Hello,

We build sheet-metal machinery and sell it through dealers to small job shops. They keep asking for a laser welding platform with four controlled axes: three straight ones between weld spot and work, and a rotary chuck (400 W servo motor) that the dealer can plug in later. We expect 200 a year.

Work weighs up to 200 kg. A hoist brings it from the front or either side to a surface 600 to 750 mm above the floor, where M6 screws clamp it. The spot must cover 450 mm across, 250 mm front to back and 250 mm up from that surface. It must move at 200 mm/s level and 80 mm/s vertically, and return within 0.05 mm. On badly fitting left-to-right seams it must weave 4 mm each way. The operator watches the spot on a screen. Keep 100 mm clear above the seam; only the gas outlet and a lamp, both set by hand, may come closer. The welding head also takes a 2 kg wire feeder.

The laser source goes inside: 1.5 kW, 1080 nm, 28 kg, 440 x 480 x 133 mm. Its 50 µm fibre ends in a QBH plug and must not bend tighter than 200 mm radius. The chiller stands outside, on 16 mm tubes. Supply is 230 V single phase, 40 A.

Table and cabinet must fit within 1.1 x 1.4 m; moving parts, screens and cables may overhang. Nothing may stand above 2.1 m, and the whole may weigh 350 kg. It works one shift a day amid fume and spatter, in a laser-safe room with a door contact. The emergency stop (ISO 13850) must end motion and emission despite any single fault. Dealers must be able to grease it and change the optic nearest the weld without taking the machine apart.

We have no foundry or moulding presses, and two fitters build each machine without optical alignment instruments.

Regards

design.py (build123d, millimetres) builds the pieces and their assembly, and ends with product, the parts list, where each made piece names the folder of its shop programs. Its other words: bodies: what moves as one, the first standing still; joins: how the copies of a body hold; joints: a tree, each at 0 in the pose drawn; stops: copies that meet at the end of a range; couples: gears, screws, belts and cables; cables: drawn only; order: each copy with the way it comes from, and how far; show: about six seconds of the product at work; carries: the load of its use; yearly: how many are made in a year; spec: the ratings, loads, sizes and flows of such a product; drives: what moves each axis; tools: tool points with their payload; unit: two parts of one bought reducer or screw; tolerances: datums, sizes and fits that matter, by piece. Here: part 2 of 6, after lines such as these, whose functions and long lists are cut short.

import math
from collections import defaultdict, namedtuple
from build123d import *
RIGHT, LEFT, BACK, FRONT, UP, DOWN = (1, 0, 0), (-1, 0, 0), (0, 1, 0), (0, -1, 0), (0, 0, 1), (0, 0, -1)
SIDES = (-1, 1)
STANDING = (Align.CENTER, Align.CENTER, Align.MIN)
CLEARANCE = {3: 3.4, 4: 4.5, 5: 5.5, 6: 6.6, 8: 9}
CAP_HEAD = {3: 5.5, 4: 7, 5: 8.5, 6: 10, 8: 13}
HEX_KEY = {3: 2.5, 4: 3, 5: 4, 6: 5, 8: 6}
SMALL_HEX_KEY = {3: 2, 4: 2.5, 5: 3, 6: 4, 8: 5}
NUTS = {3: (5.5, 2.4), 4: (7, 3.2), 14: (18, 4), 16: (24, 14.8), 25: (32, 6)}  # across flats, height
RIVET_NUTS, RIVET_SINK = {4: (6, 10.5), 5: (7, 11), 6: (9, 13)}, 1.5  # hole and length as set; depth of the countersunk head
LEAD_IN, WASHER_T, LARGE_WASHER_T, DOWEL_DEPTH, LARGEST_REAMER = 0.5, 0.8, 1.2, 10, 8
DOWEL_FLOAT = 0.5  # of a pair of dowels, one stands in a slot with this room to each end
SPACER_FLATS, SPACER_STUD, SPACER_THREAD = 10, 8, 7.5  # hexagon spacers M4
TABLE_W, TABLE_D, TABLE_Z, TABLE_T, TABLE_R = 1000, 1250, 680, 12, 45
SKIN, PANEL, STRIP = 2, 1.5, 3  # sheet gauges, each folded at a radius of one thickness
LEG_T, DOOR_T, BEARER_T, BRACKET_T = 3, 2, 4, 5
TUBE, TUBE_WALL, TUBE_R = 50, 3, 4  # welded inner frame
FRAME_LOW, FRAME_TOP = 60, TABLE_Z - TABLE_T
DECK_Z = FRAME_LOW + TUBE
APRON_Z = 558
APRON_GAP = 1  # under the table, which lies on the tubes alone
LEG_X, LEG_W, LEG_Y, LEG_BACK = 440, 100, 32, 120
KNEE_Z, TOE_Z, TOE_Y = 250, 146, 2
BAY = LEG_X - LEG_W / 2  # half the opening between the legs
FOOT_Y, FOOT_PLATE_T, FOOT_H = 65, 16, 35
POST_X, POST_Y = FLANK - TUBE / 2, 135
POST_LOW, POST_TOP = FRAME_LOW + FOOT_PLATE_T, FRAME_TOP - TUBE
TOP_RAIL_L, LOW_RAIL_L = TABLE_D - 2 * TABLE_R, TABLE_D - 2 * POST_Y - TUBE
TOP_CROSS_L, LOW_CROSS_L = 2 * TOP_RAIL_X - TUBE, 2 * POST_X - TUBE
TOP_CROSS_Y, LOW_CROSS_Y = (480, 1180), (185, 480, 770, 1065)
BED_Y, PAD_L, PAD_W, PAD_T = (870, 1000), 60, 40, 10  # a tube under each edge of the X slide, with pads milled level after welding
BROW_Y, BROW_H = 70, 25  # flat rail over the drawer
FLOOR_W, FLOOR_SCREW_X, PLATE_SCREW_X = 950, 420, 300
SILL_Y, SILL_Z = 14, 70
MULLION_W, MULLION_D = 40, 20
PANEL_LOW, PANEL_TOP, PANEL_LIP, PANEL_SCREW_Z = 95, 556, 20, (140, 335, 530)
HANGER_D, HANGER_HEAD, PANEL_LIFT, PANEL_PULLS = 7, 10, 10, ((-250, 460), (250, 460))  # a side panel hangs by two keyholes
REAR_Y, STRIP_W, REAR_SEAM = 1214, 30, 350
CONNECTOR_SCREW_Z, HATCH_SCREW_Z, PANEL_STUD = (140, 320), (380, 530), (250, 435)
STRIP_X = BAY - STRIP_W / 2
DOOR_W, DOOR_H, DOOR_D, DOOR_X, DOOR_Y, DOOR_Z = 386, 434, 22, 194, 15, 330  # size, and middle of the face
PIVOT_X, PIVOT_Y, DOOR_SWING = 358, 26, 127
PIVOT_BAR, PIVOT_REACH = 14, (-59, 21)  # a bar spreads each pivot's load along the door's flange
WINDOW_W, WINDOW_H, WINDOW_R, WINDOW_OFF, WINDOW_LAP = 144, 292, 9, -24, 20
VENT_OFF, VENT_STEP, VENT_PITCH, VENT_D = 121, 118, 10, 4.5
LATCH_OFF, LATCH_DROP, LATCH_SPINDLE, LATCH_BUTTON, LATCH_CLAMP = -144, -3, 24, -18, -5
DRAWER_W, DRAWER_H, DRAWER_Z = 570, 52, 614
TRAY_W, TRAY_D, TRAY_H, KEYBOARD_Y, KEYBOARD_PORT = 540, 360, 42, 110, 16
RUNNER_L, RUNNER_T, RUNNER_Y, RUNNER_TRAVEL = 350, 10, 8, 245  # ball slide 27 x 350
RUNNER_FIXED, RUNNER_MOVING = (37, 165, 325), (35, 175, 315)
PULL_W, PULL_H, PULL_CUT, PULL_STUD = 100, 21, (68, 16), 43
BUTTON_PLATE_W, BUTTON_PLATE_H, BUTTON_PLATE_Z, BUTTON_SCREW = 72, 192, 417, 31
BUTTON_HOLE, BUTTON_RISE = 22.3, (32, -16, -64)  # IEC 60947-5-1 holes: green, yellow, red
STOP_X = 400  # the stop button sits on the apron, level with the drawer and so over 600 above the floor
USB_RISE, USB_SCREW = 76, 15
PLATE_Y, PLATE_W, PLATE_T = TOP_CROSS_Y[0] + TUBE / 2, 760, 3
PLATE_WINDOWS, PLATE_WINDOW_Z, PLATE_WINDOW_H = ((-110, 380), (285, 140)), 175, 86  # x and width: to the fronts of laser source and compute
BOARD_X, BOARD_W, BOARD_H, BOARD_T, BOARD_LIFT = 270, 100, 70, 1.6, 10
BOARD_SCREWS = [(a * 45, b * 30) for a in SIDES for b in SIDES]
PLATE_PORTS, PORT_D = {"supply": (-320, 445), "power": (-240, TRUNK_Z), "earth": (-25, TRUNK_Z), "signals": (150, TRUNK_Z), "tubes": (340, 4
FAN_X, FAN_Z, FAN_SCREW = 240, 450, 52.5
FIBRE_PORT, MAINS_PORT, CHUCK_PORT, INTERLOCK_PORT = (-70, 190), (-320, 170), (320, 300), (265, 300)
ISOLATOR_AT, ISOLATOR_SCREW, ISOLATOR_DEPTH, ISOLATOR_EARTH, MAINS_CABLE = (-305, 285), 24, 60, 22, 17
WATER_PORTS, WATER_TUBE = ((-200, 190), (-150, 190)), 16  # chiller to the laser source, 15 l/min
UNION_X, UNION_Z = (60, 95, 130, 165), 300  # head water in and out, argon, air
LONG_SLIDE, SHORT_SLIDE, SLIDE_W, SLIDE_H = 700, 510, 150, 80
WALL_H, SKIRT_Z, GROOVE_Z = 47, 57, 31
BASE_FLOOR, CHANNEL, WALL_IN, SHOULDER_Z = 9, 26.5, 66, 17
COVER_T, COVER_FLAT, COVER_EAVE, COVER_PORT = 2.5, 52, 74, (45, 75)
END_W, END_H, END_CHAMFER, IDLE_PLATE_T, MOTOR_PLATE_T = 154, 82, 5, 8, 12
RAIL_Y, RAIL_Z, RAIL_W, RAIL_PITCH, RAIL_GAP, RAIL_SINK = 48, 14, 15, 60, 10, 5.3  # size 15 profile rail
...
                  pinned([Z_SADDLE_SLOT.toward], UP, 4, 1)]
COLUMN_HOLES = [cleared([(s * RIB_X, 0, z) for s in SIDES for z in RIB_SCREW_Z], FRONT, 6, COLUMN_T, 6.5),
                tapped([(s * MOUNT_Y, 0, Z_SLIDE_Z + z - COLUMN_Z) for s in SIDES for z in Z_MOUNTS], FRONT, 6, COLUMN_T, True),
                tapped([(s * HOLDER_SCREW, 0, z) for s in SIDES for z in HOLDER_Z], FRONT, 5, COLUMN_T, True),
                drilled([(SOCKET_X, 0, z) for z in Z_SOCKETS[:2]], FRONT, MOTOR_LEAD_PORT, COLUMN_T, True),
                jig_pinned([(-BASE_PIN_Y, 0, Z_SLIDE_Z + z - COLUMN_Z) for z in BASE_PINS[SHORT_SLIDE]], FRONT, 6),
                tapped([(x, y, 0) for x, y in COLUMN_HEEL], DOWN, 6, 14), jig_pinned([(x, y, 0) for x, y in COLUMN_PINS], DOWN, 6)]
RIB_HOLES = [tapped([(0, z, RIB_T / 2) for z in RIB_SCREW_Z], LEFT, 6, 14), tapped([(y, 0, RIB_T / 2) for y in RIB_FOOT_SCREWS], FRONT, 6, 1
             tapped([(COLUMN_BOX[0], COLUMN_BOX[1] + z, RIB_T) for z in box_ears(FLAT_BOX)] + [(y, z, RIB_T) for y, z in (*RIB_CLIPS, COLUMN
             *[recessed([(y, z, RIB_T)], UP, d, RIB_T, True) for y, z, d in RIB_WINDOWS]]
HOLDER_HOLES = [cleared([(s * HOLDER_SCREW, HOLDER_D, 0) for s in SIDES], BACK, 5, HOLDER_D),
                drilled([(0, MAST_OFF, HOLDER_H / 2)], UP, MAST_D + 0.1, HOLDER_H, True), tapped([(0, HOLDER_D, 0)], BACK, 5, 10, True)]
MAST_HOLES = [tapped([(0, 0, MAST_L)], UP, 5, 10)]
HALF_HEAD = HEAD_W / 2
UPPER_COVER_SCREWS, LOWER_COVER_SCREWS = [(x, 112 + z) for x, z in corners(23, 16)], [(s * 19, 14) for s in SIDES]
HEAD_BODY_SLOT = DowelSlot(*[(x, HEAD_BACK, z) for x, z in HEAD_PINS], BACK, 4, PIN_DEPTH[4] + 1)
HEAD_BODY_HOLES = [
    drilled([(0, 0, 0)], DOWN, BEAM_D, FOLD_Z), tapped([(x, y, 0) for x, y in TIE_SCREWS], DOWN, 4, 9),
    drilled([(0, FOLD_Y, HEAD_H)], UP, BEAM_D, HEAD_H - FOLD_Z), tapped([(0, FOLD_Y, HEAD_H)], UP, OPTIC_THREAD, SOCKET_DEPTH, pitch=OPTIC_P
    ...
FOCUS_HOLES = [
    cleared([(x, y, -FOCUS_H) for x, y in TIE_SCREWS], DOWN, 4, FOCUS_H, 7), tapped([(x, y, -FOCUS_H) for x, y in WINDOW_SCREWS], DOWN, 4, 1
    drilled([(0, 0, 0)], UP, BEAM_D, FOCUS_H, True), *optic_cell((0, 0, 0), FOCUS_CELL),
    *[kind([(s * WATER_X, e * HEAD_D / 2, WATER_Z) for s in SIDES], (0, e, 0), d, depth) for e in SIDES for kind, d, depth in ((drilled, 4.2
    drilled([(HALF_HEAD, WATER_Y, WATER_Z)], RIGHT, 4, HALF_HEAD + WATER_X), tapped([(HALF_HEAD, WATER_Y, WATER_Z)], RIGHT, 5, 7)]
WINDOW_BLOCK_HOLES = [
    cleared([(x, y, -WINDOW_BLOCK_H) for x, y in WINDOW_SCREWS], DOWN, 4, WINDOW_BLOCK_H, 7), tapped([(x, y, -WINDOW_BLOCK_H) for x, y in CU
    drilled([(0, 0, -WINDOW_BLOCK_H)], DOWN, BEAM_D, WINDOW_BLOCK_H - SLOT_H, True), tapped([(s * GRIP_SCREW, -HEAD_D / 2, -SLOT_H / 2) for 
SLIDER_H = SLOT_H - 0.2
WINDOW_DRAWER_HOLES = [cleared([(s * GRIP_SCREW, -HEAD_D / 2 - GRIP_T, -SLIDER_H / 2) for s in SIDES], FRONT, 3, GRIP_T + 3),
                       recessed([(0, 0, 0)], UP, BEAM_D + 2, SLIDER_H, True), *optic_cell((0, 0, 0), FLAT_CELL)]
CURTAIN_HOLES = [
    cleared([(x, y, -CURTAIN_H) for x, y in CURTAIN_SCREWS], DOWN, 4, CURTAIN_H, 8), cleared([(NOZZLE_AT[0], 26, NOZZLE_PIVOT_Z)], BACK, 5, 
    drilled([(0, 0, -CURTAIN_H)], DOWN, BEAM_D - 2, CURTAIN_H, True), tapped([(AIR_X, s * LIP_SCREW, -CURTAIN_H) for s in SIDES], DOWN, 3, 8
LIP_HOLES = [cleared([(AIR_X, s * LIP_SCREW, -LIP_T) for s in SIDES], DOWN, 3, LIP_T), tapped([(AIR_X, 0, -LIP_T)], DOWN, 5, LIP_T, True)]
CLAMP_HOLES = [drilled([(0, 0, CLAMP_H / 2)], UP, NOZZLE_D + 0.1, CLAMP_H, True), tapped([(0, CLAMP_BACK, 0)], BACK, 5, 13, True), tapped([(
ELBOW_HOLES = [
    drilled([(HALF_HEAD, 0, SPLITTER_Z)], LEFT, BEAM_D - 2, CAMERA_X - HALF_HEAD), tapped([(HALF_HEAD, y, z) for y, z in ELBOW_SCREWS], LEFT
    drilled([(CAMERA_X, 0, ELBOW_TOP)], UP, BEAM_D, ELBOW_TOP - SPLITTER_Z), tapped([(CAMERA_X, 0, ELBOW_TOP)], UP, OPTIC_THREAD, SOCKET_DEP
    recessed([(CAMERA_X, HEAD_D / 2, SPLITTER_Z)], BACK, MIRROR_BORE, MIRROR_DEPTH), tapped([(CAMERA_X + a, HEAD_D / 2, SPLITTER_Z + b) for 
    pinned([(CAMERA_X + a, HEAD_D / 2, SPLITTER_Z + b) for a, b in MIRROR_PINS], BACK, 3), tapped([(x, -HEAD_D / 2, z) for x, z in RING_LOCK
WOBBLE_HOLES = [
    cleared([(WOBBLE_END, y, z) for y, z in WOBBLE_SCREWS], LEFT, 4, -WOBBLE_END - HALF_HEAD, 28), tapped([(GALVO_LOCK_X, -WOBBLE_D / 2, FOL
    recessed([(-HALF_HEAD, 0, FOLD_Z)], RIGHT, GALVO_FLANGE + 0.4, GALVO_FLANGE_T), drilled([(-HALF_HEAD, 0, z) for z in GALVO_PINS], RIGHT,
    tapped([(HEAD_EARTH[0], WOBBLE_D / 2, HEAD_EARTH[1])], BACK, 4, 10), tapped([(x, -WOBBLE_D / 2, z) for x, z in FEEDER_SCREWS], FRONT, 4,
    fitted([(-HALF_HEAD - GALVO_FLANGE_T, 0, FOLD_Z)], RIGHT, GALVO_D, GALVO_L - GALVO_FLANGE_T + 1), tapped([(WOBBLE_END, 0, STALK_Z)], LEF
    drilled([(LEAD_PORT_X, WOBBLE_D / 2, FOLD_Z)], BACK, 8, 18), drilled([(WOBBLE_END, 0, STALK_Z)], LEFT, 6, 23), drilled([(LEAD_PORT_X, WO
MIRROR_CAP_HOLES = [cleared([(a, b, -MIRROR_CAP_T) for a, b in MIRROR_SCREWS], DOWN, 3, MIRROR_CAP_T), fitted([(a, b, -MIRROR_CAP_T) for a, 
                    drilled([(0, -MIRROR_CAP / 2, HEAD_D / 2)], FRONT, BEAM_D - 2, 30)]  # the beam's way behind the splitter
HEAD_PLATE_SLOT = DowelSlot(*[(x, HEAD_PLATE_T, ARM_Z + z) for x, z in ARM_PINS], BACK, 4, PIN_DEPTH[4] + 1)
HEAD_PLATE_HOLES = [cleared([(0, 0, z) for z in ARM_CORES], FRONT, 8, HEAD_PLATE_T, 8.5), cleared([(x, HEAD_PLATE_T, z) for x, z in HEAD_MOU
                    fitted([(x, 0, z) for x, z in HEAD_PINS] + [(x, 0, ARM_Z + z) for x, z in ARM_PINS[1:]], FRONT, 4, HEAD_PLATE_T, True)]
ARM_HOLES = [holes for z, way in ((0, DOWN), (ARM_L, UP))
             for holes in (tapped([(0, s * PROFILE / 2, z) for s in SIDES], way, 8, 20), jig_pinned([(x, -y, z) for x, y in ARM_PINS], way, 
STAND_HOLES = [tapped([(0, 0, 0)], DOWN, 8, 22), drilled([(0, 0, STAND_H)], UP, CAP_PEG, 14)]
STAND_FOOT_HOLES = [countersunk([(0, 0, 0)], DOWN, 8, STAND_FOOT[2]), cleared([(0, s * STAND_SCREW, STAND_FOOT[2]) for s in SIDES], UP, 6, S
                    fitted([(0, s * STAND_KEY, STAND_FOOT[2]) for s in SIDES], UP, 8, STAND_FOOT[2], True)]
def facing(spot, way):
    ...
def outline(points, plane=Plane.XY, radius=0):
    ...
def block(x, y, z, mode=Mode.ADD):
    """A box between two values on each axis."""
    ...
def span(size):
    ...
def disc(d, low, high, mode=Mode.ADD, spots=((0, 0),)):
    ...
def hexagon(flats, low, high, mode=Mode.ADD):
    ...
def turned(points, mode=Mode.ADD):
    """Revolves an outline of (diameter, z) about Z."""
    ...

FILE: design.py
def hole_shape(h):
    wall = [(h.d, 0), (h.d, -h.depth)]
    if h.kind == "countersink":
        wall[:1] = [(h.head, 0), (h.d, (h.d - h.head) / 2)]
    elif h.kind == "fit" or h.kind == "ream" and not h.thru:
        wall[:1] = [(h.d + 2 * LEAD_IN, 0), (h.d, -LEAD_IN)]
    elif h.sink:
        wall[:1] = [(h.head, 0), (h.head, -h.sink), (h.d, -h.sink)]
    if h.kind == "tap" and not h.thru:  # the core hole runs three pitches deeper
        wall += [(h.d - h.pitch, -h.depth), (h.d - h.pitch, -h.depth - 3 * h.pitch)]
    if h.kind == "fit" and not h.thru and h.d <= LARGEST_REAMER:  # room under the reamer
        wall += [(h.d - 0.2, -h.depth), (h.d - 0.2, -h.depth - 1)]
    with BuildPart() as hole:
        turned([(0, 0), *wall, (0, wall[-1][1])])
    return hole.part


def drill(table):
    for h in table:
        shape = hole_shape(h)
        with Locations(*[facing(spot, h.way) for spot in h.spots]):
            add(shape, mode=Mode.SUBTRACT)


def dowel_slot_outline(slot, wider=0):
    with BuildSketch(Plane(slot.spot, Vector(slot.toward) - Vector(slot.spot), slot.way)) as sketch:
        SlotCenterToCenter(2 * DOWEL_FLOAT, slot.d + 2 * wider)
    return sketch.sketch


def cut_dowel_slots(slots):
    for slot in slots:
        extrude(dowel_slot_outline(slot), -slot.depth, mode=Mode.SUBTRACT)
        extrude(dowel_slot_outline(slot, LEAD_IN), -LEAD_IN, taper=45, mode=Mode.SUBTRACT)


def inside_line(points, t):
    """The line that runs t to the left of a polyline."""
    runs = [(Vector(b) - Vector(a)).normalized() for a, b in zip(points, points[1:])]
    lefts = [Vector(-run.Y, run.X) for run in runs]
    return [Vector(p) + (a + b) * (t / (1 + a.dot(b))) for p, a, b in zip(points, lefts[:1] + lefts, lefts + lefts[-1:])]


def fold(points, t, plane, reach, radius=None):
    """Bent sheet, lying to the left of a polyline in the plane, between two distances along the plane's normal."""
    radius, inner = radius or t, inside_line(points, t)
    with BuildSketch(plane.offset(reach[0])) as section:
        with BuildLine():
            Polyline(*points, *reversed(inner), close=True)
        make_face()
        for before, at, after, twin in zip(points, points[1:], points[2:], inner[1:]):
            turns_left = (Vector(at) - Vector(before)).cross(Vector(after) - Vector(at)).Z > 0
            fillet(section.vertices().sort_by_distance(at)[0], radius + t * turns_left)
            fillet(section.vertices().sort_by_distance(twin)[0], radius + t * (not turns_left))
    extrude(section.sketch, reach[1] - reach[0], dir=plane.z_dir)


def rosette(pitch, rings):
    """The points of a square grid that lie within a circle."""
    steps = range(-rings, rings + 1)
    return [(i * pitch, j * pitch) for i in steps for j in steps if math.hypot(i, j) < rings + 0.4]


# ---- Cabinet


def frame_tube(plane, reach, holes=(), w=TUBE, h=TUBE, wall=TUBE_WALL):
    with BuildPart() as tube:
        with BuildSketch(plane.offset(reach[0])):
            RectangleRounded(w, h, TUBE_R)
            RectangleRounded(w - 2 * wall, h - 2 * wall, TUBE_R - wall, mode=Mode.SUBTRACT)
        extrude(amount=reach[1] - reach[0])
        drill(holes)
    return tube.part


def make_frame_post():
    return frame_tube(Plane.XY, (0, POST_TOP - POST_LOW), POST_HOLES)


def make_top_side_tube():
    return frame_tube(Plane.YZ, span(TOP_RAIL_L), TOP_RAIL_HOLES)


def make_low_side_tube():
    return frame_tube(Plane.YZ, span(LOW_RAIL_L), WELD_VENT)


def make_top_cross_tube():
    return frame_tube(Plane.YZ, span(TOP_CROSS_L), TOP_CROSS_HOLES)


def make_low_cross_tube():
    return frame_tube(Plane.YZ, span(LOW_CROSS_L), LOW_CROSS_HOLES)


def make_brow_tube():
    return frame_tube(Plane.YZ, span(TOP_CROSS_L), BROW_HOLES, h=BROW_H)


MULLION_HOLES = [drilled([(0, MULLION_D / 2, 30)], BACK, 5, SKIN, True)]  # weld vent


def make_mullion():
    return frame_tube(Plane.XY, (0, APRON_Z - DECK_Z), MULLION_HOLES, MULLION_W, MULLION_D, SKIN)


def make_foot_plate():
    with BuildPart() as plate:
        block(span(LEG_W - 2 * LEG_T), (TOE_Y + LEG_T, POST_Y + HALF_TUBE), (0, FOOT_PLATE_T))
        drill(FOOT_PLATE_HOLES)
    return plate.part


def make_bed_pad():
    return drilled_block(span(PAD_L), span(PAD_W), (0, PAD_T), PAD_HOLES)


LEG_LINE = [(LEG_Y, APRON_Z), (LEG_Y, KNEE_Z), (TOE_Y, TOE_Z), (TOE_Y, FRAME_LOW)]


def make_leg_front():
    with BuildPart() as front:
        fold(LEG_LINE, LEG_T, Plane.YZ, span(LEG_W))
    return front.part


def make_control_leg_front():
    with BuildPart() as front:
        add(make_leg_front())
        with BuildSketch(Plane.XZ.offset(-LEG_Y)), Locations((0, BUTTON_PLATE_Z)):
            RectangleRounded(BUTTON_PLATE_W - 24, BUTTON_PLATE_H - 14, 4)  # lets the contact blocks through
        extrude(amount=-LEG_T, mode=Mode.SUBTRACT)
        drill(CONTROL_LEG_HOLES)
    return front.part


def make_leg_cheek():
    with BuildPart() as cheek:
        extrude(outline([*inside_line(LEG_LINE, LEG_T), (LEG_BACK, FRAME_LOW), (LEG_BACK, APRON_Z)], Plane.YZ), LEG_T / 2, both=True)
    return cheek.part


def make_sill():
    with BuildPart() as sill:
        fold([(POST_Y + HALF_TUBE, 0), (SILL_Y, 0), (SILL_Y, SILL_Z - DECK_Z)], SKIN, Plane.YZ, (-BAY, BAY))
        drill(PIVOT_HOLES)
    return sill.part


def make_apron_ledge():
    with BuildPart() as ledge:  # closes the apron from below
        block(span(TABLE_W - 2 * SKIN), (SKIN, POST_Y - HALF_TUBE), (-SKIN, 0))
        fillet(ledge.edges().filter_by(Axis.Z).group_by(Axis.Y)[0], TABLE_R - SKIN)
        drill(PIVOT_HOLES)
    return ledge.part


def make_rear_apron():
    left, right = span(TABLE_W)
    with BuildPart() as apron:
        fold([(left, TABLE_D / 2), (left, 0), (right, 0), (right, TABLE_D / 2)], SKIN, Plane.XY, (0, FRAME_TOP - APRON_GAP - APRON_Z), TABLE_R - SKIN)
    return apron.part


def make_front_apron():
    with BuildPart() as apron:
        add(make_rear_apron())
        with Locations((0, 0, DRAWER_Z - APRON_Z)):
            Box(DRAWER_W + 4, 4 * SKIN, DRAWER_H + 4, mode=Mode.SUBTRACT)
        drill([drilled([(STOP_X, 0, DRAWER_Z - APRON_Z)], FRONT, BUTTON_HOLE, SKIN, True)])
    return apron.part


def make_drawer_bearer():
    with BuildPart() as bearer:
        block(span(BEARER_T), (RUNNER_Y, TOP_CROSS_Y[0] - HALF_TUBE), (APRON_Z + SKIN - DRAWER_Z, FRAME_TOP - BROW_H - DRAWER_Z))
        drill(BEARER_HOLES)
    return bearer.part


def make_panel_strip():
    with BuildPart() as strip:
        block(span(STRIP_W), (-STRIP, 0), (0, APRON_Z - DECK_Z))
        drill(STRIP_HOLES)
    return strip.part


def table_blank():
    with BuildPart() as blank:
        with BuildSketch():
            RectangleRounded(TABLE_W, TABLE_D, TABLE_R, align=(Align.CENTER, Align.MIN))
            with Locations((TABLE_BOX_X, X_LOOP_Y)):
                Circle(PORT_D / 2, mode=Mode.SUBTRACT)  # cable ways
            with Locations(STAND_PORT, HOSE_PORT):
                Circle(STAND_PORT_D / 2, mode=Mode.SUBTRACT)
        extrude(amount=-TABLE_T)
    return blank.part


def make_table():
    with BuildPart() as table:
        add(table_blank())
        drill(TABLE_HOLES)
    return table.part


def make_floor():
    with BuildPart() as floor:
        with BuildSketch():
            with Locations((0, TABLE_D / 2)):
                RectangleRounded(FLOOR_W, LOW_RAIL_L - 2, 3)
            with Locations(*[(s * FLOOR_SCREW_X, y) for s in SIDES for y in LOW_CROSS_Y], *[(s * PLATE_SCREW_X, TOP_CROSS_Y[0]) for s in SIDES]):
                Circle(3, mode=Mode.SUBTRACT)
            with Locations(*CASE_SCREWS):
                Circle(3.2, mode=Mode.SUBTRACT)  # for M5 clinch nuts
        extrude(amount=SKIN)
    return floor.part


def make_electrical_plate():
    foot = DECK_Z + SKIN
    with BuildPart() as plate:
        fold([(-45, foot), (PLATE_T, foot), (PLATE_T, FRAME_TOP - 10)], PLATE_T, Plane.YZ, span(PLATE_W))
        with BuildSketch(Plane.XZ):
            with Locations(*PLATE_PORTS.values()):
                Circle(PORT_D / 2)
            for x, width in PLATE_WINDOWS:
                with Locations((x, PLATE_WINDOW_Z)):
                    RectangleRounded(width, PLATE_WINDOW_H, 10)
            with Locations(*[(s * PLATE_SCREW_X, FRAME_TOP - HALF_TUBE) for s in SIDES]):
                Circle(3)
        extrude(amount=-PLATE_T, mode=Mode.SUBTRACT)
        disc(6, foot, foot + PLATE_T, Mode.SUBTRACT, [(s * PLATE_SCREW_X, -HALF_TUBE) for s in SIDES])
        drill(PLATE_HOLES)
    return plate.part


def cover_panel(width, low, top, screw_x, screw_z, free):
    """A screwed panel with its inner face on y = 0, and a stiffening lip along the free part of its top."""
    with BuildPart() as panel:
        block(span(width), (0, PANEL), (low, top - 4 * PANEL))
        fold([(PANEL, low), (PANEL, top), (-PANEL_LIP, top)], PANEL, Plane.YZ, span(free - 10))
        drill([drilled([(s * screw_x, PANEL, z) for s in SIDES for z in screw_z], BACK, 6, PANEL, True)])
    return panel.part


def make_side_panel():
    post, (*screws, hanger) = TABLE_D / 2 - POST_Y, PANEL_SCREW_Z
    with BuildPart() as panel:
        add(cover_panel(TABLE_D - 2 * LEG_BACK - 4, PANEL_LOW, PANEL_TOP, post, screws, LOW_RAIL_L))
        with BuildSketch(Plane.XZ), Locations(*[(s * post, hanger - PANEL_LIFT) for s in SIDES]):
            Circle(HANGER_HEAD / 2 + 1)
            with Locations((0, PANEL_LIFT / 2)):
                SlotCenterToCenter(PANEL_LIFT, HANGER_D + 0.4, rotation=90)
        extrude(amount=-PANEL, mode=Mode.SUBTRACT)
        extrude(pull_cutout(PANEL_PULLS), -PANEL, mode=Mode.SUBTRACT)
    return panel.part


def rear_sheet(low, top, screw_z, holes):
    with BuildPart() as panel:
        add(cover_panel(2 * BAY - 4, low, top, STRIP_X, screw_z, 2 * (BAY - STRIP_W)))
        with BuildSketch(Plane.XZ):
            for spots, d in holes:
                with Locations(*spots):
                    Circle(d / 2)
        extrude(amount=-PANEL, mode=Mode.SUBTRACT)
    return panel.part


FAN_SCREWS = [(s * FAN_X + x, FAN_Z + z) for s in SIDES for x, z in corners(FAN_SCREW, FAN_SCREW)]
ISOLATOR_SCREWS = corners(ISOLATOR_SCREW, ISOLATOR_SCREW)


def make_rear_panel():
    grilles = [(s * FAN_X + x, FAN_Z + z) for s in SIDES for x, z in rosette(12, 4)]
    return rear_sheet(REAR_SEAM + 1, PANEL_TOP, HATCH_SCREW_Z, ((grilles, 9), (FAN_SCREWS, CLEARANCE[4])))


def make_connector_plate():
    """Stays on the frame with all that enters the cabinet; the rear panel above it is the hatch."""
    switch = [(ISOLATOR_AT[0] + x, ISOLATOR_AT[1] + z) for x, z in ISOLATOR_SCREWS]
    return rear_sheet(DECK_Z + 2, REAR_SEAM, CONNECTOR_SCREW_Z, (([FIBRE_PORT], PORT_D), ([MAINS_PORT, CHUCK_PORT, INTERLOCK_PORT, *WATER_PORTS], 25.3),
                                                                 ([(x, UNION_Z) for x in UNION_X], 14.3), ([ISOLATOR_AT], 12), (switch, CLEARANCE[4])))


def make_right_door():
    (left, right), (low, top), corner = span(DOOR_W), span(DOOR_H), 4 * DOOR_T
    with BuildPart() as door:
        fold([(left, DOOR_D), (left, 0), (right, 0), (right, DOOR_D)], DOOR_T, Plane.XY, span(DOOR_H - corner - 2))
        fold([(DOOR_D, top), (0, top), (0, low), (DOOR_D, low)], DOOR_T, Plane.YZ, span(DOOR_W - corner - 2))
        with BuildSketch(Plane.XZ):
            with Locations((WINDOW_OFF, 0)):
                RectangleRounded(WINDOW_W, WINDOW_H, WINDOW_R)
            with Locations(*[(VENT_OFF, k * VENT_STEP) for k in (-1, 0, 1)]), Locations(*rosette(VENT_PITCH, 3)):
                Circle(VENT_D / 2)
            with Locations((LATCH_OFF, LATCH_DROP)):
                Rectangle(20.4, 76.4)
        extrude(amount=-DOOR_T, mode=Mode.SUBTRACT)
        disc(6.2, low, top, Mode.SUBTRACT, [(PIVOT_X - DOOR_X, PIVOT_Y - DOOR_Y)])
    return door.part


def make_left_door():
    with BuildPart() as door:
        add(make_right_door())
        mirror(about=Plane.YZ, mode=Mode.REPLACE)
    return door.part


def make_pivot_bar():
    return drilled_block(PIVOT_REACH, span(PIVOT_BAR), span(PIVOT_BAR), PIVOT_BAR_HOLES)


def make_door_window():
    with BuildPart() as pane:
        with BuildSketch():
            RectangleRounded(WINDOW_W + 2 * WINDOW_LAP, WINDOW_H + WINDOW_LAP, 5)
            with Locations(*WINDOW_STUDS):
                Circle(2.9, mode=Mode.SUBTRACT)
        extrude(amount=STRIP)
    return pane.part


def pull_cutout(spots=((0, 0),)):
    with BuildSketch(Plane.XZ) as cutout, Locations(*spots):
        Rectangle(*PULL_CUT)
        with GridLocations(2 * PULL_STUD, 0, 2, 1):
            Circle(CLEARANCE[3] / 2)
    return cutout.sketch


def make_drawer_front():
    with BuildPart() as front:
        with BuildSketch(Plane.XZ):
            RectangleRounded(DRAWER_W, DRAWER_H, 1.5)
        extrude(amount=-SKIN)
        extrude(pull_cutout(), -SKIN, mode=Mode.SUBTRACT)
    return front.part


def make_drawer_tray():
    (left, right), (low, top), corner = span(TRAY_W), span(TRAY_H), 2 * PANEL + 1
    with BuildPart() as tray:
        fold([(left, top), (left, low), (right, low), (right, top)], PANEL, Plane.XZ, (corner - TRAY_D, -SKIN - corner))
        fold([(SKIN, top), (SKIN, low), (TRAY_D, low), (TRAY_D, top)], PANEL, Plane.YZ, span(TRAY_W - 2 * corner))
        extrude(pull_cutout(), -SKIN - PANEL, mode=Mode.SUBTRACT)
        drill([drilled([(right, RUNNER_Y + y, 0) for y in RUNNER_MOVING], RIGHT, 5.4, TRAY_W, True),  # for M4 clinch nuts
               drilled([(0, TRAY_D, 2)], BACK, KEYBOARD_PORT, PANEL, True)])  # keyboard lead
    return tray.part


def make_button_plate():
    with BuildPart() as plate:
        with BuildSketch():
            RectangleRounded(BUTTON_PLATE_W, BUTTON_PLATE_H, 3)
            with Locations(*[(0, rise) for rise in BUTTON_RISE]):
                Circle(BUTTON_HOLE / 2, mode=Mode.SUBTRACT)
            with Locations((0, USB_RISE)):
                Rectangle(15, 8, mode=Mode.SUBTRACT)  # USB type A
            with Locations(*[(s * x, y) for s in SIDES for x, y in ((BUTTON_SCREW, 0), (USB_SCREW, USB_RISE))]):
                Circle(CLEARANCE[3] / 2, mode=Mode.SUBTRACT)
        extrude(amount=SKIN)
    return plate.part


def make_output_board():
    with BuildPart() as board:
        Box(BOARD_W, BOARD_H, BOARD_T, align=STANDING)
        disc(3.2, 0, BOARD_T, Mode.SUBTRACT, BOARD_SCREWS)
    return board.part


# ---- Slides


def base_section(stock=0):
    """As extruded, it has stock on the rail seats, their shoulders and the channel."""
    side, shoulder, seat, channel = SLIDE_W / 2, RAIL_Y + RAIL_W / 2 - stock, RAIL_Z + stock, CHANNEL - stock
    groove = [(0, 1.7), (1.5, 1.7), (1.5, 2.9), (5, 2.9)]  # takes DIN 562 M3 nuts
    return mirrored([(side, 0), *[(side - a, GROOVE_Z - b) for a, b in groove], *[(side - a, GROOVE_Z + b) for a, b in reversed(groove)],
                     (side, WALL_H), (WALL_IN, WALL_H), (WALL_IN, SHOULDER_Z), (shoulder, SHOULDER_Z), (shoulder, seat), (channel, seat), (channel, BASE_FLOOR + stock)])


def cover_section():
    side, roof, (port_y, port_z) = SLIDE_W / 2, SLIDE_H - COVER_T, COVER_PORT
    return mirrored([(COVER_FLAT, SLIDE_H), (side, COVER_EAVE), (side, SKIRT_Z), (side - COVER_T, SKIRT_Z), (side - COVER_T, COVER_EAVE - 2),
                     (COVER_FLAT, roof), (port_y + 4, roof), (port_y + 4, port_z - 4), (port_y - 4, port_z - 4), (port_y - 4, roof)])


def extrusion(section, length, holes, slots=()):
    with BuildPart() as bar:
        extrude(outline(section, Plane.YZ), length, dir=RIGHT)
        drill(holes)
        cut_dowel_slots(slots)
    return bar.part


def make_long_slide_base():
    return extrusion(base_section(), LONG_SLIDE, base_holes(LONG_SLIDE, LONG_MOUNTS), [base_slot(LONG_SLIDE)])


def make_short_slide_base():
    return extrusion(base_section(), SHORT_SLIDE, base_holes(SHORT_SLIDE, SHORT_MOUNTS), [base_slot(SHORT_SLIDE)])


def make_long_slide_cover():
    return extrusion(cover_section(), LONG_SLIDE, end_holes(LONG_SLIDE, COVER_ENDS))


def make_short_slide_cover():
    return extrusion(cover_section(), SHORT_SLIDE, end_holes(SHORT_SLIDE, COVER_ENDS))


END_OUTLINE = mirrored([(END_W / 2 - 2, 0), (END_W / 2, 2), (END_W / 2, END_H - END_CHAMFER), (END_W / 2 - END_CHAMFER, END_H)])


def end_plate(thick, holes, slots=()):
    with BuildPart() as plate:
        extrude(outline(END_OUTLINE), thick, dir=UP)
        drill(holes)
        cut_dowel_slots(slots)
    return plate.part


def make_idle_plate():
    return end_plate(IDLE_PLATE_T, IDLE_PLATE_HOLES)


def make_brake_plate():
    return end_plate(IDLE_PLATE_T, BRAKE_PLATE_HOLES)


def make_motor_plate():
    return end_plate(MOTOR_PLATE_T, MOTOR_PLATE_HOLES, [MOTOR_PLATE_SLOT])


def drilled_block(x, y, z, holes, slots=()):
    with BuildPart() as piece:
        block(x, y, z)
        drill(holes)
        cut_dowel_slots(slots)
    return piece.part


def make_idle_block():
    return drilled_block(span(SUPPORT_W), (BASE_FLOOR - AXIS_Z, SUPPORT_TOP - AXIS_Z), (0, IDLE_BLOCK_T), IDLE_BLOCK_HOLES, [IDLE_BLOCK_SLOT])


def cradle():
    with BuildSketch() as sketch, Locations((0, BASE_FLOOR + HEEL_T - AXIS_Z)):
        RectangleRounded(CRADLE_W, SUPPORT_TOP - BASE_FLOOR, CAP_R, align=(Align.CENTER, Align.MIN))
    return sketch.sketch


def make_fixed_block():
    with BuildPart() as piece:
        block(span(SUPPORT_W), (BASE_FLOOR - AXIS_Z, SUPPORT_TOP - AXIS_Z), (0, FIXED_BLOCK_L))
        extrude(Pos(0, 0, FIXED_BLOCK_T) * cradle(), FIXED_BLOCK_L, mode=Mode.SUBTRACT)
        drill(FIXED_BLOCK_HOLES)
        cut_dowel_slots([FIXED_BLOCK_SLOT])
    return piece.part


def cap_outline():
    with BuildSketch() as sketch:
        RectangleRounded(CAP_W, CAP_H, CAP_R)
    return sketch.sketch


def make_bearing_cap():
    with BuildPart() as cap:
        extrude(cap_outline(), CAP_T)
        drill(BEARING_CAP_HOLES)
    return cap.part


def make_nut_housing():
    return drilled_block(span(NUT_HOUSING_W), span(NUT_HOUSING_H), (0, NUT_HOUSING_L), NUT_HOUSING_HOLES)


def make_bearing_spacer():
    with BuildPart() as spacer:
        disc(SPACER_D, 0, SPACER_L)
        disc(SPACER_BORE, 0, SPACER_L, Mode.SUBTRACT)
    return spacer.part


def make_carriage():
    side = CARRIAGE_W / 2
    half = [(TUNNEL, WING_TOP), (TUNNEL, BLOCK_TOP), (PAD_OUT, BLOCK_TOP), (PAD_OUT, WING_LOW), (side, WING_LOW),
            (side, EAR_TOP), (EAR_IN, EAR_TOP), (EAR_IN, WING_TOP), (HUMP, WING_TOP), (HUMP, HUMP_TOP)]
    with BuildPart() as carriage:
        extrude(outline(mirrored(half), Plane.YZ), CARRIAGE_L / 2, both=True)
        with BuildSketch(Plane.XY.offset(BLOCK_TOP)), Locations((0, -RAIL_Y / 2)):
            SlotCenterToCenter(RAIL_Y, GREASE_GROOVE, rotation=90)  # for the ball nut's grease tube
        extrude(amount=GREASE_ROOF - BLOCK_TOP, mode=Mode.SUBTRACT)
        drill(CARRIAGE_HOLES + GREASE_PORTS)
    return carriage.part


def make_x_saddle():
    return drilled_block((-CARRIAGE_L / 2 - SADDLE_SHELF, CARRIAGE_L / 2), span(CARRIAGE_W), (0, SADDLE_T), X_SADDLE_HOLES, [SADDLE_SLOT])

def make_column_foot():
    return drilled_block(span(CARRIAGE_L), span(CARRIAGE_W), (0, SADDLE_T), COLUMN_FOOT_HOLES, [SADDLE_SLOT, COLUMN_FOOT_SLOT])


def make_z_saddle():
    return drilled_block(span(CARRIAGE_L), span(CARRIAGE_W), (0, SADDLE_T), Z_SADDLE_HOLES, [SADDLE_SLOT, Z_SADDLE_SLOT])


# ---- Column, mast and conduit trays


def make_column_plate():
    return drilled_block(span(COLUMN_W), (0, COLUMN_T), (0, COLUMN_H), COLUMN_HOLES)


RIB_OUTLINE = [(0, 0), (RIB_FOOT, 0), (RIB_FOOT, RIB_KNEE), (RIB_TIP, RIB_H), (0, RIB_H)]


def make_column_rib():
    with BuildPart() as rib:
        extrude(outline(RIB_OUTLINE), RIB_T, dir=UP)
        drill(RIB_HOLES)
    return rib.part


def make_mast_holder():
    return drilled_block(span(HOLDER_W), (0, HOLDER_D), span(HOLDER_H), HOLDER_HOLES)


def make_mast():
    with BuildPart() as mast:
        disc(MAST_D, 0, MAST_L)
        drill(MAST_HOLES)
    return mast.part


def make_crossbar():
    (left, right), (out, up) = span(CROSSBAR_L), CROSSBAR_TAB
    with BuildPart() as bar:
        block((left + 6, right), span(CROSSBAR_W), (0, STRIP))
        fillet(bar.edges().filter_by(Axis.Z).group_by(Axis.X)[-1], 8)
        fold([(left + out, up), (left, 0), (0, 0)], STRIP, Plane.XZ, (-CROSSBAR_W / 2, 4))  # horn that keeps the fibre on
        disc(CLEARANCE[5], 0, STRIP, Mode.SUBTRACT)
        disc(CLEARANCE[4], 0, STRIP, Mode.SUBTRACT, [CLIP_AT])
    return bar.part


def make_x_conduit_tray():
    near, far = span(X_TRAY_W)
    with BuildPart() as tray:
        fold([(near, TRAY_LIP), (near, 0), (far, 0), (far, TRAY_LIP)], SKIN, Plane.YZ, span(X_TRAY_L))
        disc(CLEARANCE[4], 0, SKIN, Mode.SUBTRACT, [(x - X_TRAY_X, y - X_TRAY_Y) for x, y, _ in X_TRAY_SCREWS])
    return tray.part


def make_y_conduit_tray():
    (left, right), pillar = Y_TRAY_X, (SHELF_CLIP_X, HOSE_Y - X_SLIDE_Y)
    ears = [(SADDLE_BOX_X, X_LOOP_Y - X_SLIDE_Y + y) for y in box_ears(SADDLE_BOX)]
    shelf = (pillar[1] - 12, ears[1][1] + 8)
    with BuildPart() as tray:
        block((left, right), (Y_TRAY_FRONT, shelf[1]), (0, SKIN))
        block((SHELF_CLIP_X - 12, right), shelf, (0, SKIN))
        fold([(left - 6, TRAY_LIP), (left - 6, 0), (right, 0)], SKIN, Plane.XZ, (6 - shelf[0], -Y_TRAY_FRONT))
        disc(CLEARANCE[4], 0, SKIN, Mode.SUBTRACT, [pillar, *ears, *[(HOSE_X, s * Y_TRAY_SCREW) for s in SIDES]])
    return tray.part


# ---- Slot 8 profiles, and the monitor stand


def profile_section(cells):
    """Outline of a profile one cell wide and so many high, with a T-slot in each cell's free faces."""
    half, high = PROFILE / 2, cells * PROFILE / 2
    flank = [(4.1, 0), (4.1, SLOT_LIP), (10, SLOT_LIP), (10, 7), (5, 12.2)]
    slot = [(-a, b) for a, b in flank] + flank[::-1]
    rows = [(k + 0.5) * PROFILE - high for k in range(cells)]
    points = [(a, b - high) for a, b in slot] + [(half - 2, -high), (half, 2 - high)]
    points += [(half - b, row + a) for row in rows for a, b in slot] + [(half, high - 2), (half - 2, high)]
    return points + [(-x, -y) for x, y in points]


ARM_VOID = mirrored([(5, -12), (11, -6), (16, -6), (16, 6), (11, 6), (5, 12)])


def make_head_arm():
    with BuildPart() as arm:
        extrude(outline(profile_section(2)), ARM_L, dir=UP)
        extrude(outline(ARM_VOID), ARM_L, dir=UP, mode=Mode.SUBTRACT)
        disc(CORE_D, 0, ARM_L, Mode.SUBTRACT, [(0, s * PROFILE / 2) for s in SIDES])
        drill(ARM_HOLES)
    return arm.part


def make_monitor_post():
    with BuildPart() as post:
        extrude(outline(profile_section(1)), STAND_H, dir=UP)
        disc(CORE_D, 0, STAND_H, Mode.SUBTRACT)
        drill(STAND_HOLES)
    return post.part


def make_post_foot():
    return drilled_block(span(STAND_FOOT[0]), span(STAND_FOOT[1]), (0, STAND_FOOT[2]), STAND_FOOT_HOLES)


BRACKET_FACE = Pos(0, -BRACKET_LEG, 0) * Rot(0, 0, -BRACKET_YAW) * Rot(90, 0, 0)  # x along the plate, y up, z toward the viewer


def make_monitor_bracket():
    reach, low, high = BIG_OFF + 66, -84, 4
    tip = (BRACKET_FACE * Pos(reach, 0, 0)).position
    with BuildPart() as bracket:
        fold([(0, PROFILE / 2 - 4), (0, -BRACKET_LEG), (tip.X, tip.Y)], BRACKET_T, Plane.XY, (low, high))
        with BuildSketch(Plane(BRACKET_FACE)), Locations((reach, 62)):
            RectangleRounded(132, 184, 4, align=Align.MAX)
        extrude(amount=-BRACKET_T)
        with BuildSketch(Plane(BRACKET_FACE)):
            for off, vesa in ((BIG_OFF, BIG_VESA), (SMALL_OFF, SMALL_VESA)):  # VESA 100 and 75
                with Locations((off, 0)), GridLocations(vesa, vesa, 2, 2):
                    Circle(2.5)
        extrude(amount=-BRACKET_T, mode=Mode.SUBTRACT)
        drill([cleared([(BRACKET_T, 0, z) for z in BRACKET_SCREWS], RIGHT, 6, BRACKET_T)])
    return bracket.part


# ---- Welding head


def make_head_plate():
    return drilled_block(span(HEAD_W), (0, HEAD_PLATE_T), (ARM_Z - PROFILE, ARM_Z + PROFILE), HEAD_PLATE_HOLES, [HEAD_PLATE_SLOT])


def make_head_body():
    with BuildPart() as body:
        block(span(HEAD_W), (HEAD_FACE, HEAD_D / 2), (0, HEAD_H))
        block(span(HEAD_W), (HEAD_FACE, HEAD_BACK), (HEAD_STEP, HEAD_H))
        drill(HEAD_BODY_HOLES)
        cut_dowel_slots([HEAD_BODY_SLOT])
    return body.part


def head_cover(low, high, screws):
    with BuildPart() as cover:
        block(span(HEAD_W), (low, high), (0, HEAD_COVER_T))
        fillet(cover.edges().filter_by(Axis.Z), 2)
        disc(CLEARANCE[3], 0, HEAD_COVER_T, Mode.SUBTRACT, screws)
    return cover.part


def make_upper_head_cover():
    return head_cover(COVER_SEAM + 0.5, HEAD_H, UPPER_COVER_SCREWS)


def make_lower_head_cover():
    return head_cover(0, COVER_SEAM - 0.5, LOWER_COVER_SCREWS)


MIRROR_SEAT = Rot(0, 0, 45) * Pos(0, -MIRROR_T, MIRROR_Z) * Rot(-90, 0, 0)  # z leaves the seat; the glass's coated face lies on the beam's axis
MIRROR_CLIPS = [MIRROR_SEAT * Rot(0, 0, turn) * Pos(0, -MIRROR_L / 2 - MIRROR_CLIP, 0) for turn in (0, 180)]
MIRROR_CLIP_HOLES = [tapped([tuple(clip.position) for clip in MIRROR_CLIPS], tuple(Plane(MIRROR_SEAT).z_dir), 3, 7)]


def make_mirror_cap():
    with BuildPart() as cap:
        block(span(MIRROR_CAP), span(MIRROR_CAP), (-MIRROR_CAP_T, 0))
        disc(MIRROR_SPIGOT, 0, SEAT_L)
        chamfer(cap.edges().group_by(Axis.Z)[-1], LEAD_IN)
        with Locations(MIRROR_SEAT * Pos(0, MIRROR_Z - SPIGOT_L, 0)):
            Box(MIRROR_CAP, SEAT_L, MIRROR_BORE, align=(Align.CENTER, Align.MAX, Align.MIN), mode=Mode.SUBTRACT)
        drill(MIRROR_CAP_HOLES + MIRROR_CLIP_HOLES)
    return cap.part


def make_wobble_housing():
    with BuildPart() as housing:
        extrude(outline(WOBBLE_OUTLINE, Plane.XZ), WOBBLE_D / 2, both=True)
        drill(WOBBLE_HOLES)
    return housing.part


def make_focus_block():
    return drilled_block(span(HEAD_W), span(HEAD_D), (-FOCUS_H, 0), FOCUS_HOLES)


def window_slot():
    with BuildSketch() as sketch:
        with Locations((0, SLOT_BACK)):
            Rectangle(SLOT_W, HEAD_D + 8, align=(Align.CENTER, Align.MAX))
        for end, radius in zip((0, -1), SLOT_CORNERS):
            fillet(sketch.vertices().group_by(Axis.X)[end], radius)
    return sketch.sketch


def make_window_block():
    with BuildPart() as piece:
        block(span(HEAD_W), span(HEAD_D), (-WINDOW_BLOCK_H, 0))
        extrude(window_slot(), -SLOT_H, mode=Mode.SUBTRACT)
        drill(WINDOW_BLOCK_HOLES)
    return piece.part


def window_drawer_outline():
    tongue, neck, face = SLOT_W / 2 - 0.1, GRIP_NECK / 2, -HEAD_D / 2
    ledge = face - GRIP_T + GRIP_LEDGE
    with BuildSketch() as sketch:
        Polygon(*mirrored([(GRIP_W / 2, face - GRIP_T), (GRIP_W / 2, ledge), (neck, ledge), (neck, face), (tongue, face), (tongue, SLOT_BACK - 0.2)]), align=None)
        for s, radius in zip(SIDES, SLOT_CORNERS):
            fillet(sketch.vertices().sort_by_distance((s * tongue, SLOT_BACK))[0], radius)
            fillet(sketch.vertices().sort_by_distance((s * neck, ledge))[0], 3.5)
        with Locations(*[(s * (tongue + 4), face + 3.5) for s in SIDES]):
            SlotCenterToCenter(10, 7, mode=Mode.SUBTRACT)  # corner reliefs
    return sketch.sketch


def make_window_drawer():
    wide, deep = SEAL_GROOVE
    with BuildPart() as drawer:
        extrude(window_drawer_outline(), SLIDER_H, dir=DOWN)
        turned([(SEAL_D - wide, 0), (SEAL_D - wide, -deep), (SEAL_D + wide, -deep), (SEAL_D + wide, 0)], Mode.SUBTRACT)
        drill(WINDOW_DRAWER_HOLES)
    return drawer.part


def curtain_outline():
    with BuildSketch() as sketch:
        Polygon(*CURTAIN_OUTLINE, align=None)
        fillet(sketch.vertices().sort_by_distance(CURTAIN_OUTLINE[2])[0], 4.5)
    return sketch.sketch


def air_way(length):
    """The plenum, or the slit that leads from it across the beam and out at the far side."""
    with BuildSketch() as sketch, Locations((AIR_X + PLENUM_W / 2, 0)):
        RectangleRounded(length, SLIT_W, 4, align=(Align.MAX, Align.CENTER))
    return sketch.sketch


AIR_WAYS = {"slit": (54, SLIT_H), "plenum": (PLENUM_W, PLENUM_H)}  # length and depth


def make_air_curtain():
    with BuildPart() as curtain:
        extrude(curtain_outline(), CURTAIN_H, dir=DOWN)
        for length, depth in AIR_WAYS.values():
            extrude(Pos(0, 0, -CURTAIN_H) * air_way(length), depth, mode=Mode.SUBTRACT)
        drill(CURTAIN_HOLES)
    return curtain.part


def make_curtain_lip():
    return drilled_block(LIP_X, span(LIP_W), (-LIP_T, 0), LIP_HOLES)


def make_nozzle_holder():
    return drilled_block(span(CLAMP_W), (-CLAMP_FRONT, CLAMP_BACK), span(CLAMP_H), CLAMP_HOLES)


def make_gas_nozzle():
    with BuildPart() as nozzle:
        disc(NOZZLE_D, -NOZZLE_BELOW, NOZZLE_ABOVE)
        disc(NOZZLE_D - 2 * NOZZLE_WALL, -NOZZLE_BELOW, NOZZLE_ABOVE, Mode.SUBTRACT)
    return nozzle.part


def make_nozzle_tip():
    with BuildPart() as tip:
        disc(TIP_D, -TIP_BELOW, NOZZLE_ABOVE)
        disc(TIP_D - 2 * TIP_WALL, -TIP_BELOW, NOZZLE_ABOVE, Mode.SUBTRACT)
    return tip.part


def make_camera_elbow():
    return drilled_block((HALF_HEAD, ELBOW_END), span(HEAD_D), (ELBOW_LOW, ELBOW_TOP), ELBOW_HOLES)


def barrel_outline(d, height):
    """(diameter, z) from the tip of the threaded nipple to the top."""
    return [(OPTIC_THREAD - 1.6, -NIPPLE_L), (OPTIC_THREAD, 0.8 - NIPPLE_L), (OPTIC_THREAD, 0), (d - 2, 0), (d, 1), (d, height - 1), (d - 2, height)]


def barrel(d, height, holes):
    with BuildPart() as piece:
        turned([(0, -NIPPLE_L), *barrel_outline(d, height), (0, height)])
        turned([(RELIEF_D, 0), (RELIEF_D, -RELIEF_W), (d, -RELIEF_W), (d, 0)], Mode.SUBTRACT)
        drill(holes)
    return piece.part


def barrel_bore(height, bore=BEAM_D):
    return drilled([(0, 0, height)], UP, bore, height + NIPPLE_L, True)


NECK_HOLES = [barrel_bore(NECK_H, APERTURE), *optic_cell((0, 0, NECK_H), DEEP_CELL)]
COLLAR_HOLES = [barrel_bore(COLLAR_H), tapped([(0, 0, COLLAR_H)], UP, OPTIC_THREAD, SOCKET_DEPTH, pitch=OPTIC_PITCH)]
CAMERA_RING_HOLES = [barrel_bore(RING_H), tapped([(0, 0, RING_H)], UP, OPTIC_THREAD, SOCKET_DEPTH, pitch=OPTIC_PITCH)]
LAMP_HOLES = [drilled([(0, 0, LAMP_L)], UP, 22, LAMP_L - LAMP_FLOOR + 1), recessed([(0, 0, LAMP_L)], UP, LAMP_BORE, LAMP_L - LAMP_FLOOR),
              tapped([(0, 0, LAMP_L)], UP, LAMP_THREAD, LED_L + 2, pitch=1), tapped([(0, 0, 0)], DOWN, 10, LAMP_FLOOR, True, 1)]
LAMP_OUTLINE = [(LAMP_D - 6, 0), (LAMP_D, 3), (LAMP_D, LAMP_L - 1), (LAMP_D - 2, LAMP_L)]


def make_collimator_neck():
    return barrel(BARREL_D, NECK_H, NECK_HOLES)


def make_collimator_collar():
    return barrel(BARREL_D, COLLAR_H, COLLAR_HOLES)


def make_camera_ring():
    return barrel(RING_D, RING_H, CAMERA_RING_HOLES)


def make_lamp_housing():
    with BuildPart() as housing:
        turned([(0, 0), *LAMP_OUTLINE, (0, LAMP_L)])
        drill(LAMP_HOLES)
    return housing.part


# ---- Bought: fasteners


def shank(m, length):
    return [(0, -length), (0.8 * m, -length), (m, 0.1 * m - length)]


def make_cap_screw(m, length):
    with BuildPart() as screw:
        turned([*shank(m, length), (m, 0), (CAP_HEAD[m], 0), (CAP_HEAD[m], 0.9 * m), (0.9 * CAP_HEAD[m], m), (0, m)])
        hexagon(HEX_KEY[m], 0.45 * m, m, Mode.SUBTRACT)
    return screw.part


def make_button_screw(m, length):
    with BuildPart() as screw:
        turned([*shank(m, length), (m, 0), (1.9 * m, 0), (1.9 * m, 0.55 * m), (0, 0.55 * m)])
        fillet(screw.edges().filter_by(GeomType.CIRCLE).sort_by(Axis.Z)[-1], 0.47 * m)
        hexagon(SMALL_HEX_KEY[m], 0.2 * m, m, Mode.SUBTRACT)
    return screw.part


def make_countersunk_screw(m, length):
    with BuildPart() as screw:
        turned([*shank(m, length), (m, -0.62 * m), (2.24 * m, 0), (0, 0)])
        hexagon(SMALL_HEX_KEY[m], -0.44 * m, 0, Mode.SUBTRACT)
    return screw.part


def make_set_screw(m, length):
    with BuildPart() as screw:
        turned([*shank(m, length), (m, 0), (0, 0)])
        hexagon(m / 2, -m / 2, 0, Mode.SUBTRACT)
    return screw.part


SHOULDER_L = 16  # ISO 7379, 8 x M6


def make_pivot_screw():
    with BuildPart() as screw:
        turned([*shank(6, 11), (6, 0), (7.95, 0), (7.95, SHOULDER_L), (13, SHOULDER_L), (13, SHOULDER_L + 5.5), (0, SHOULDER_L + 5.5)])
        hexagon(4, SHOULDER_L + 2, SHOULDER_L + 6, Mode.SUBTRACT)
    return screw.part


def make_nut(m, flats, height):
    with BuildPart() as nut:
        hexagon(flats, 0, height)
        disc(m, 0, height, Mode.SUBTRACT)
    return nut.part


def make_nylon_nut():
    with BuildPart() as nut:
        add(make_nut(4, *NUTS[4]))
        turned([(4, NUTS[4][1]), (6.6, NUTS[4][1]), (5.6, 5), (4, 5)])
    return nut.part


def make_rivet_nut(m):
    """As set in a wall of 3: its neck fills the hole, and is folded to a collar behind it."""
    (hole, length), wall = RIVET_NUTS[m], TUBE_WALL
    neck, collar, thread_top = hole - 1.4, 1.35 * hole, m + 0.5 - length
    with BuildPart() as nut:
        turned([(neck, 0), (hole + 2 * RIVET_SINK, 0), (hole, -RIVET_SINK), (hole, -wall), (collar, -wall), (collar, -wall - 1.4), (hole, -wall - 1.4),
                (hole, -length), (m, -length), (m, thread_top), (neck, thread_top)])
    return nut.part


def make_bearing_nut():
    with BuildPart() as nut:
        Box(19, 19, 8, align=STANDING)
        Hole(6)
        with Locations(facing((9.5, 0, 4), RIGHT)):
            Cylinder(2, 1, mode=Mode.SUBTRACT)  # its locking screw
    return nut.part


def make_ring(bore, *steps):
    """A round part with a bore, from steps of (diameter, low, high)."""
    with BuildPart() as ring:
        for step in steps:
            disc(*step)
        if bore:
            disc(bore, min(step[1] for step in steps), max(step[2] for step in steps), Mode.SUBTRACT)
    return ring.part


def make_dowel(d, length):
    with BuildPart() as dowel:
        disc(d, 0, length)
        chamfer(dowel.edges().filter_by(GeomType.CIRCLE), d / 10)
    return dowel.part


def make_hanger_screw():
    with BuildPart() as screw:
        turned([*shank(5, 12), (5, 0), (HANGER_D, 0), (HANGER_D, 2), (HANGER_HEAD, 2), (HANGER_HEAD, 4.5), (0, 4.5)])
        hexagon(3, 2, 5, Mode.SUBTRACT)
    return screw.part


def make_thumb_screw(m, length):
    with BuildPart() as screw:
        turned([*shank(m, length), (m, 0), (2 * m, 0), (2 * m, 2), (2.5 * m, 2), (2.5 * m, 6.5), (2.5 * m - 1, 7), (0, 7)])
    return screw.part


def make_hexagon_spacer(length):
    with BuildPart() as spacer:
        hexagon(SPACER_FLATS, 0, length)
        turned([*shank(4, SPACER_STUD), (4, 0), (0, 0)])
        disc(4, length - SPACER_THREAD, length, Mode.SUBTRACT)
    return spacer.part


def make_grease_nipple(tube=0):
    with BuildPart() as nipple:
        hexagon(7, 0, 3)
        disc(5, -5, 0)
        if tube:
            disc(GREASE_WAY, -tube, 0)
        turned([(0, -tube - 5), (1.5, -tube - 5), (1.5, 1.5), (5, 3), (0, 3)], Mode.SUBTRACT)
    return nipple.part


def make_square_nut():
    with BuildPart() as nut:
        Box(5.5, 5.5, 1.8, align=STANDING)
        Hole(1.5)
    return nut.part


def make_slot_nut(m):
    with BuildPart() as nut:
        extrude(outline(mirrored([(4.35, -6.4), (6.75, -4), (6.75, 0), (3.9, 0), (3.9, 1.2)]), Plane.YZ), 11, both=True)
        Hole(m / 2)
    return nut.part


def make_standoff():
    with BuildPart() as standoff:
        hexagon(5.5, 0, BOARD_LIFT)
        disc(3, -6, 0)
        disc(3, BOARD_LIFT - 6, BOARD_LIFT, Mode.SUBTRACT)
    return standoff.part


# ---- Bought: guides and drives


def rail_section(play=0):
    w, waist = RAIL_W / 2 + play, 5.5 + play
    return outline(mirrored([(w, -play), (w, 6.75), (waist, 8.7), (waist, 10.2), (w, 12), (w, 14.25 + play), (w - 0.75, RAIL_W + play)]), Plane.YZ)


def make_guide_rail(length):
    with BuildPart() as rail:
        extrude(rail_section(), length / 2 - RAIL_GAP, both=True)
        with Locations(*[(x - length / 2, 0, RAIL_W) for x in rail_stations(length)]):
            CounterBoreHole(CLEARANCE[4] / 2, 3.75, RAIL_SINK)
    return rail.part


def make_guide_block():
    top = BLOCK_TOP - RAIL_Z
    with BuildPart() as runner:
        block(span(39.4), span(34), (4.3, top))
        block(span(61.4), span(33), (4.3, top - 1.2))  # end caps and wipers
        disc(7, top - 1.2, top, spots=[(BLOCK_X - GREASE_X, 0)])  # top grease port, sealed to the carriage by its O-ring
        disc(GREASE_WAY, top - 5, top, Mode.SUBTRACT, [(BLOCK_X - GREASE_X, 0)])
        extrude(rail_section(0.05), 40, both=True, mode=Mode.SUBTRACT)
        disc(4, top - 5, top, Mode.SUBTRACT, corners(BLOCK_SCREW, BLOCK_SCREW))
    return runner.part


JOURNAL_L, DRIVE_END_L, NUT_FLANGE_T, COUPLING_L = 36, 15, 10, 36


def make_ball_screw(length, tail=0):
    thread, tip = length - THREAD_START - THREAD_END, -JOURNAL_L - DRIVE_END_L
    groove = thread + BEARING_W
    end = groove + 3
    with BuildPart() as screw:
        turned([(0, tip), (9, tip), (10, tip + 0.5), (10, -JOURNAL_L), (11, -JOURNAL_L), (12, 0.5 - JOURNAL_L), (12, 0), (15, 0), (16, 0.5),
                (16, thread - 0.8), (14.4, thread), (10, thread), (10, groove), (9.6, groove), (9.6, groove + 1.1), (10, groove + 1.1),
                (10, groove + 2.5), (9, end), (0, end)])
        if tail:
            hexagon(BRAKE_HEX, end, end + tail)
    return screw.part


def make_ball_nut(length):
    with BuildPart() as nut:
        disc(48, -NUT_FLANGE_T, 0)
        Box(48, 40, 40, mode=Mode.INTERSECT)
        disc(27.98, 0, length - NUT_FLANGE_T)
        chamfer(nut.edges().sort_by(Axis.Z)[-1], 0.8)
        disc(CLEARANCE[5], -NUT_FLANGE_T, 0, Mode.SUBTRACT, NUT_SCREWS)
        disc(GREASE_WAY, -5, 0, Mode.SUBTRACT, [NUT_PORT])  # grease port in the flange's seat
        disc(16.1, -NUT_FLANGE_T, length, Mode.SUBTRACT)
    return nut.part


def make_outer_ring(inner, outside):
    with BuildPart() as ring:
        turned([(inner + 0.1, 0.5), (outside - 4.5, 0.5), (outside - 4.5, 0), (outside - 0.6, 0), (outside, 0.3), (outside, BEARING_W / 2), (inner + 0.1, BEARING_W / 2)])
        mirror(about=Plane.XY.offset(BEARING_W / 2))
    return ring.part


def make_circlip():
    with BuildPart() as clip:
        with BuildSketch():
            with Locations((0, 0.4)):
                Circle(6.2)
            with Locations((0, -5.6)):
                Rectangle(8.4, 4)
            Circle(4.8, mode=Mode.SUBTRACT)
            Rectangle(2.4, 10, align=(Align.CENTER, Align.MAX), mode=Mode.SUBTRACT)
            with Locations((-2.7, -6), (2.7, -6)):
                Circle(0.75, mode=Mode.SUBTRACT)
        extrude(amount=1)
    return clip.part
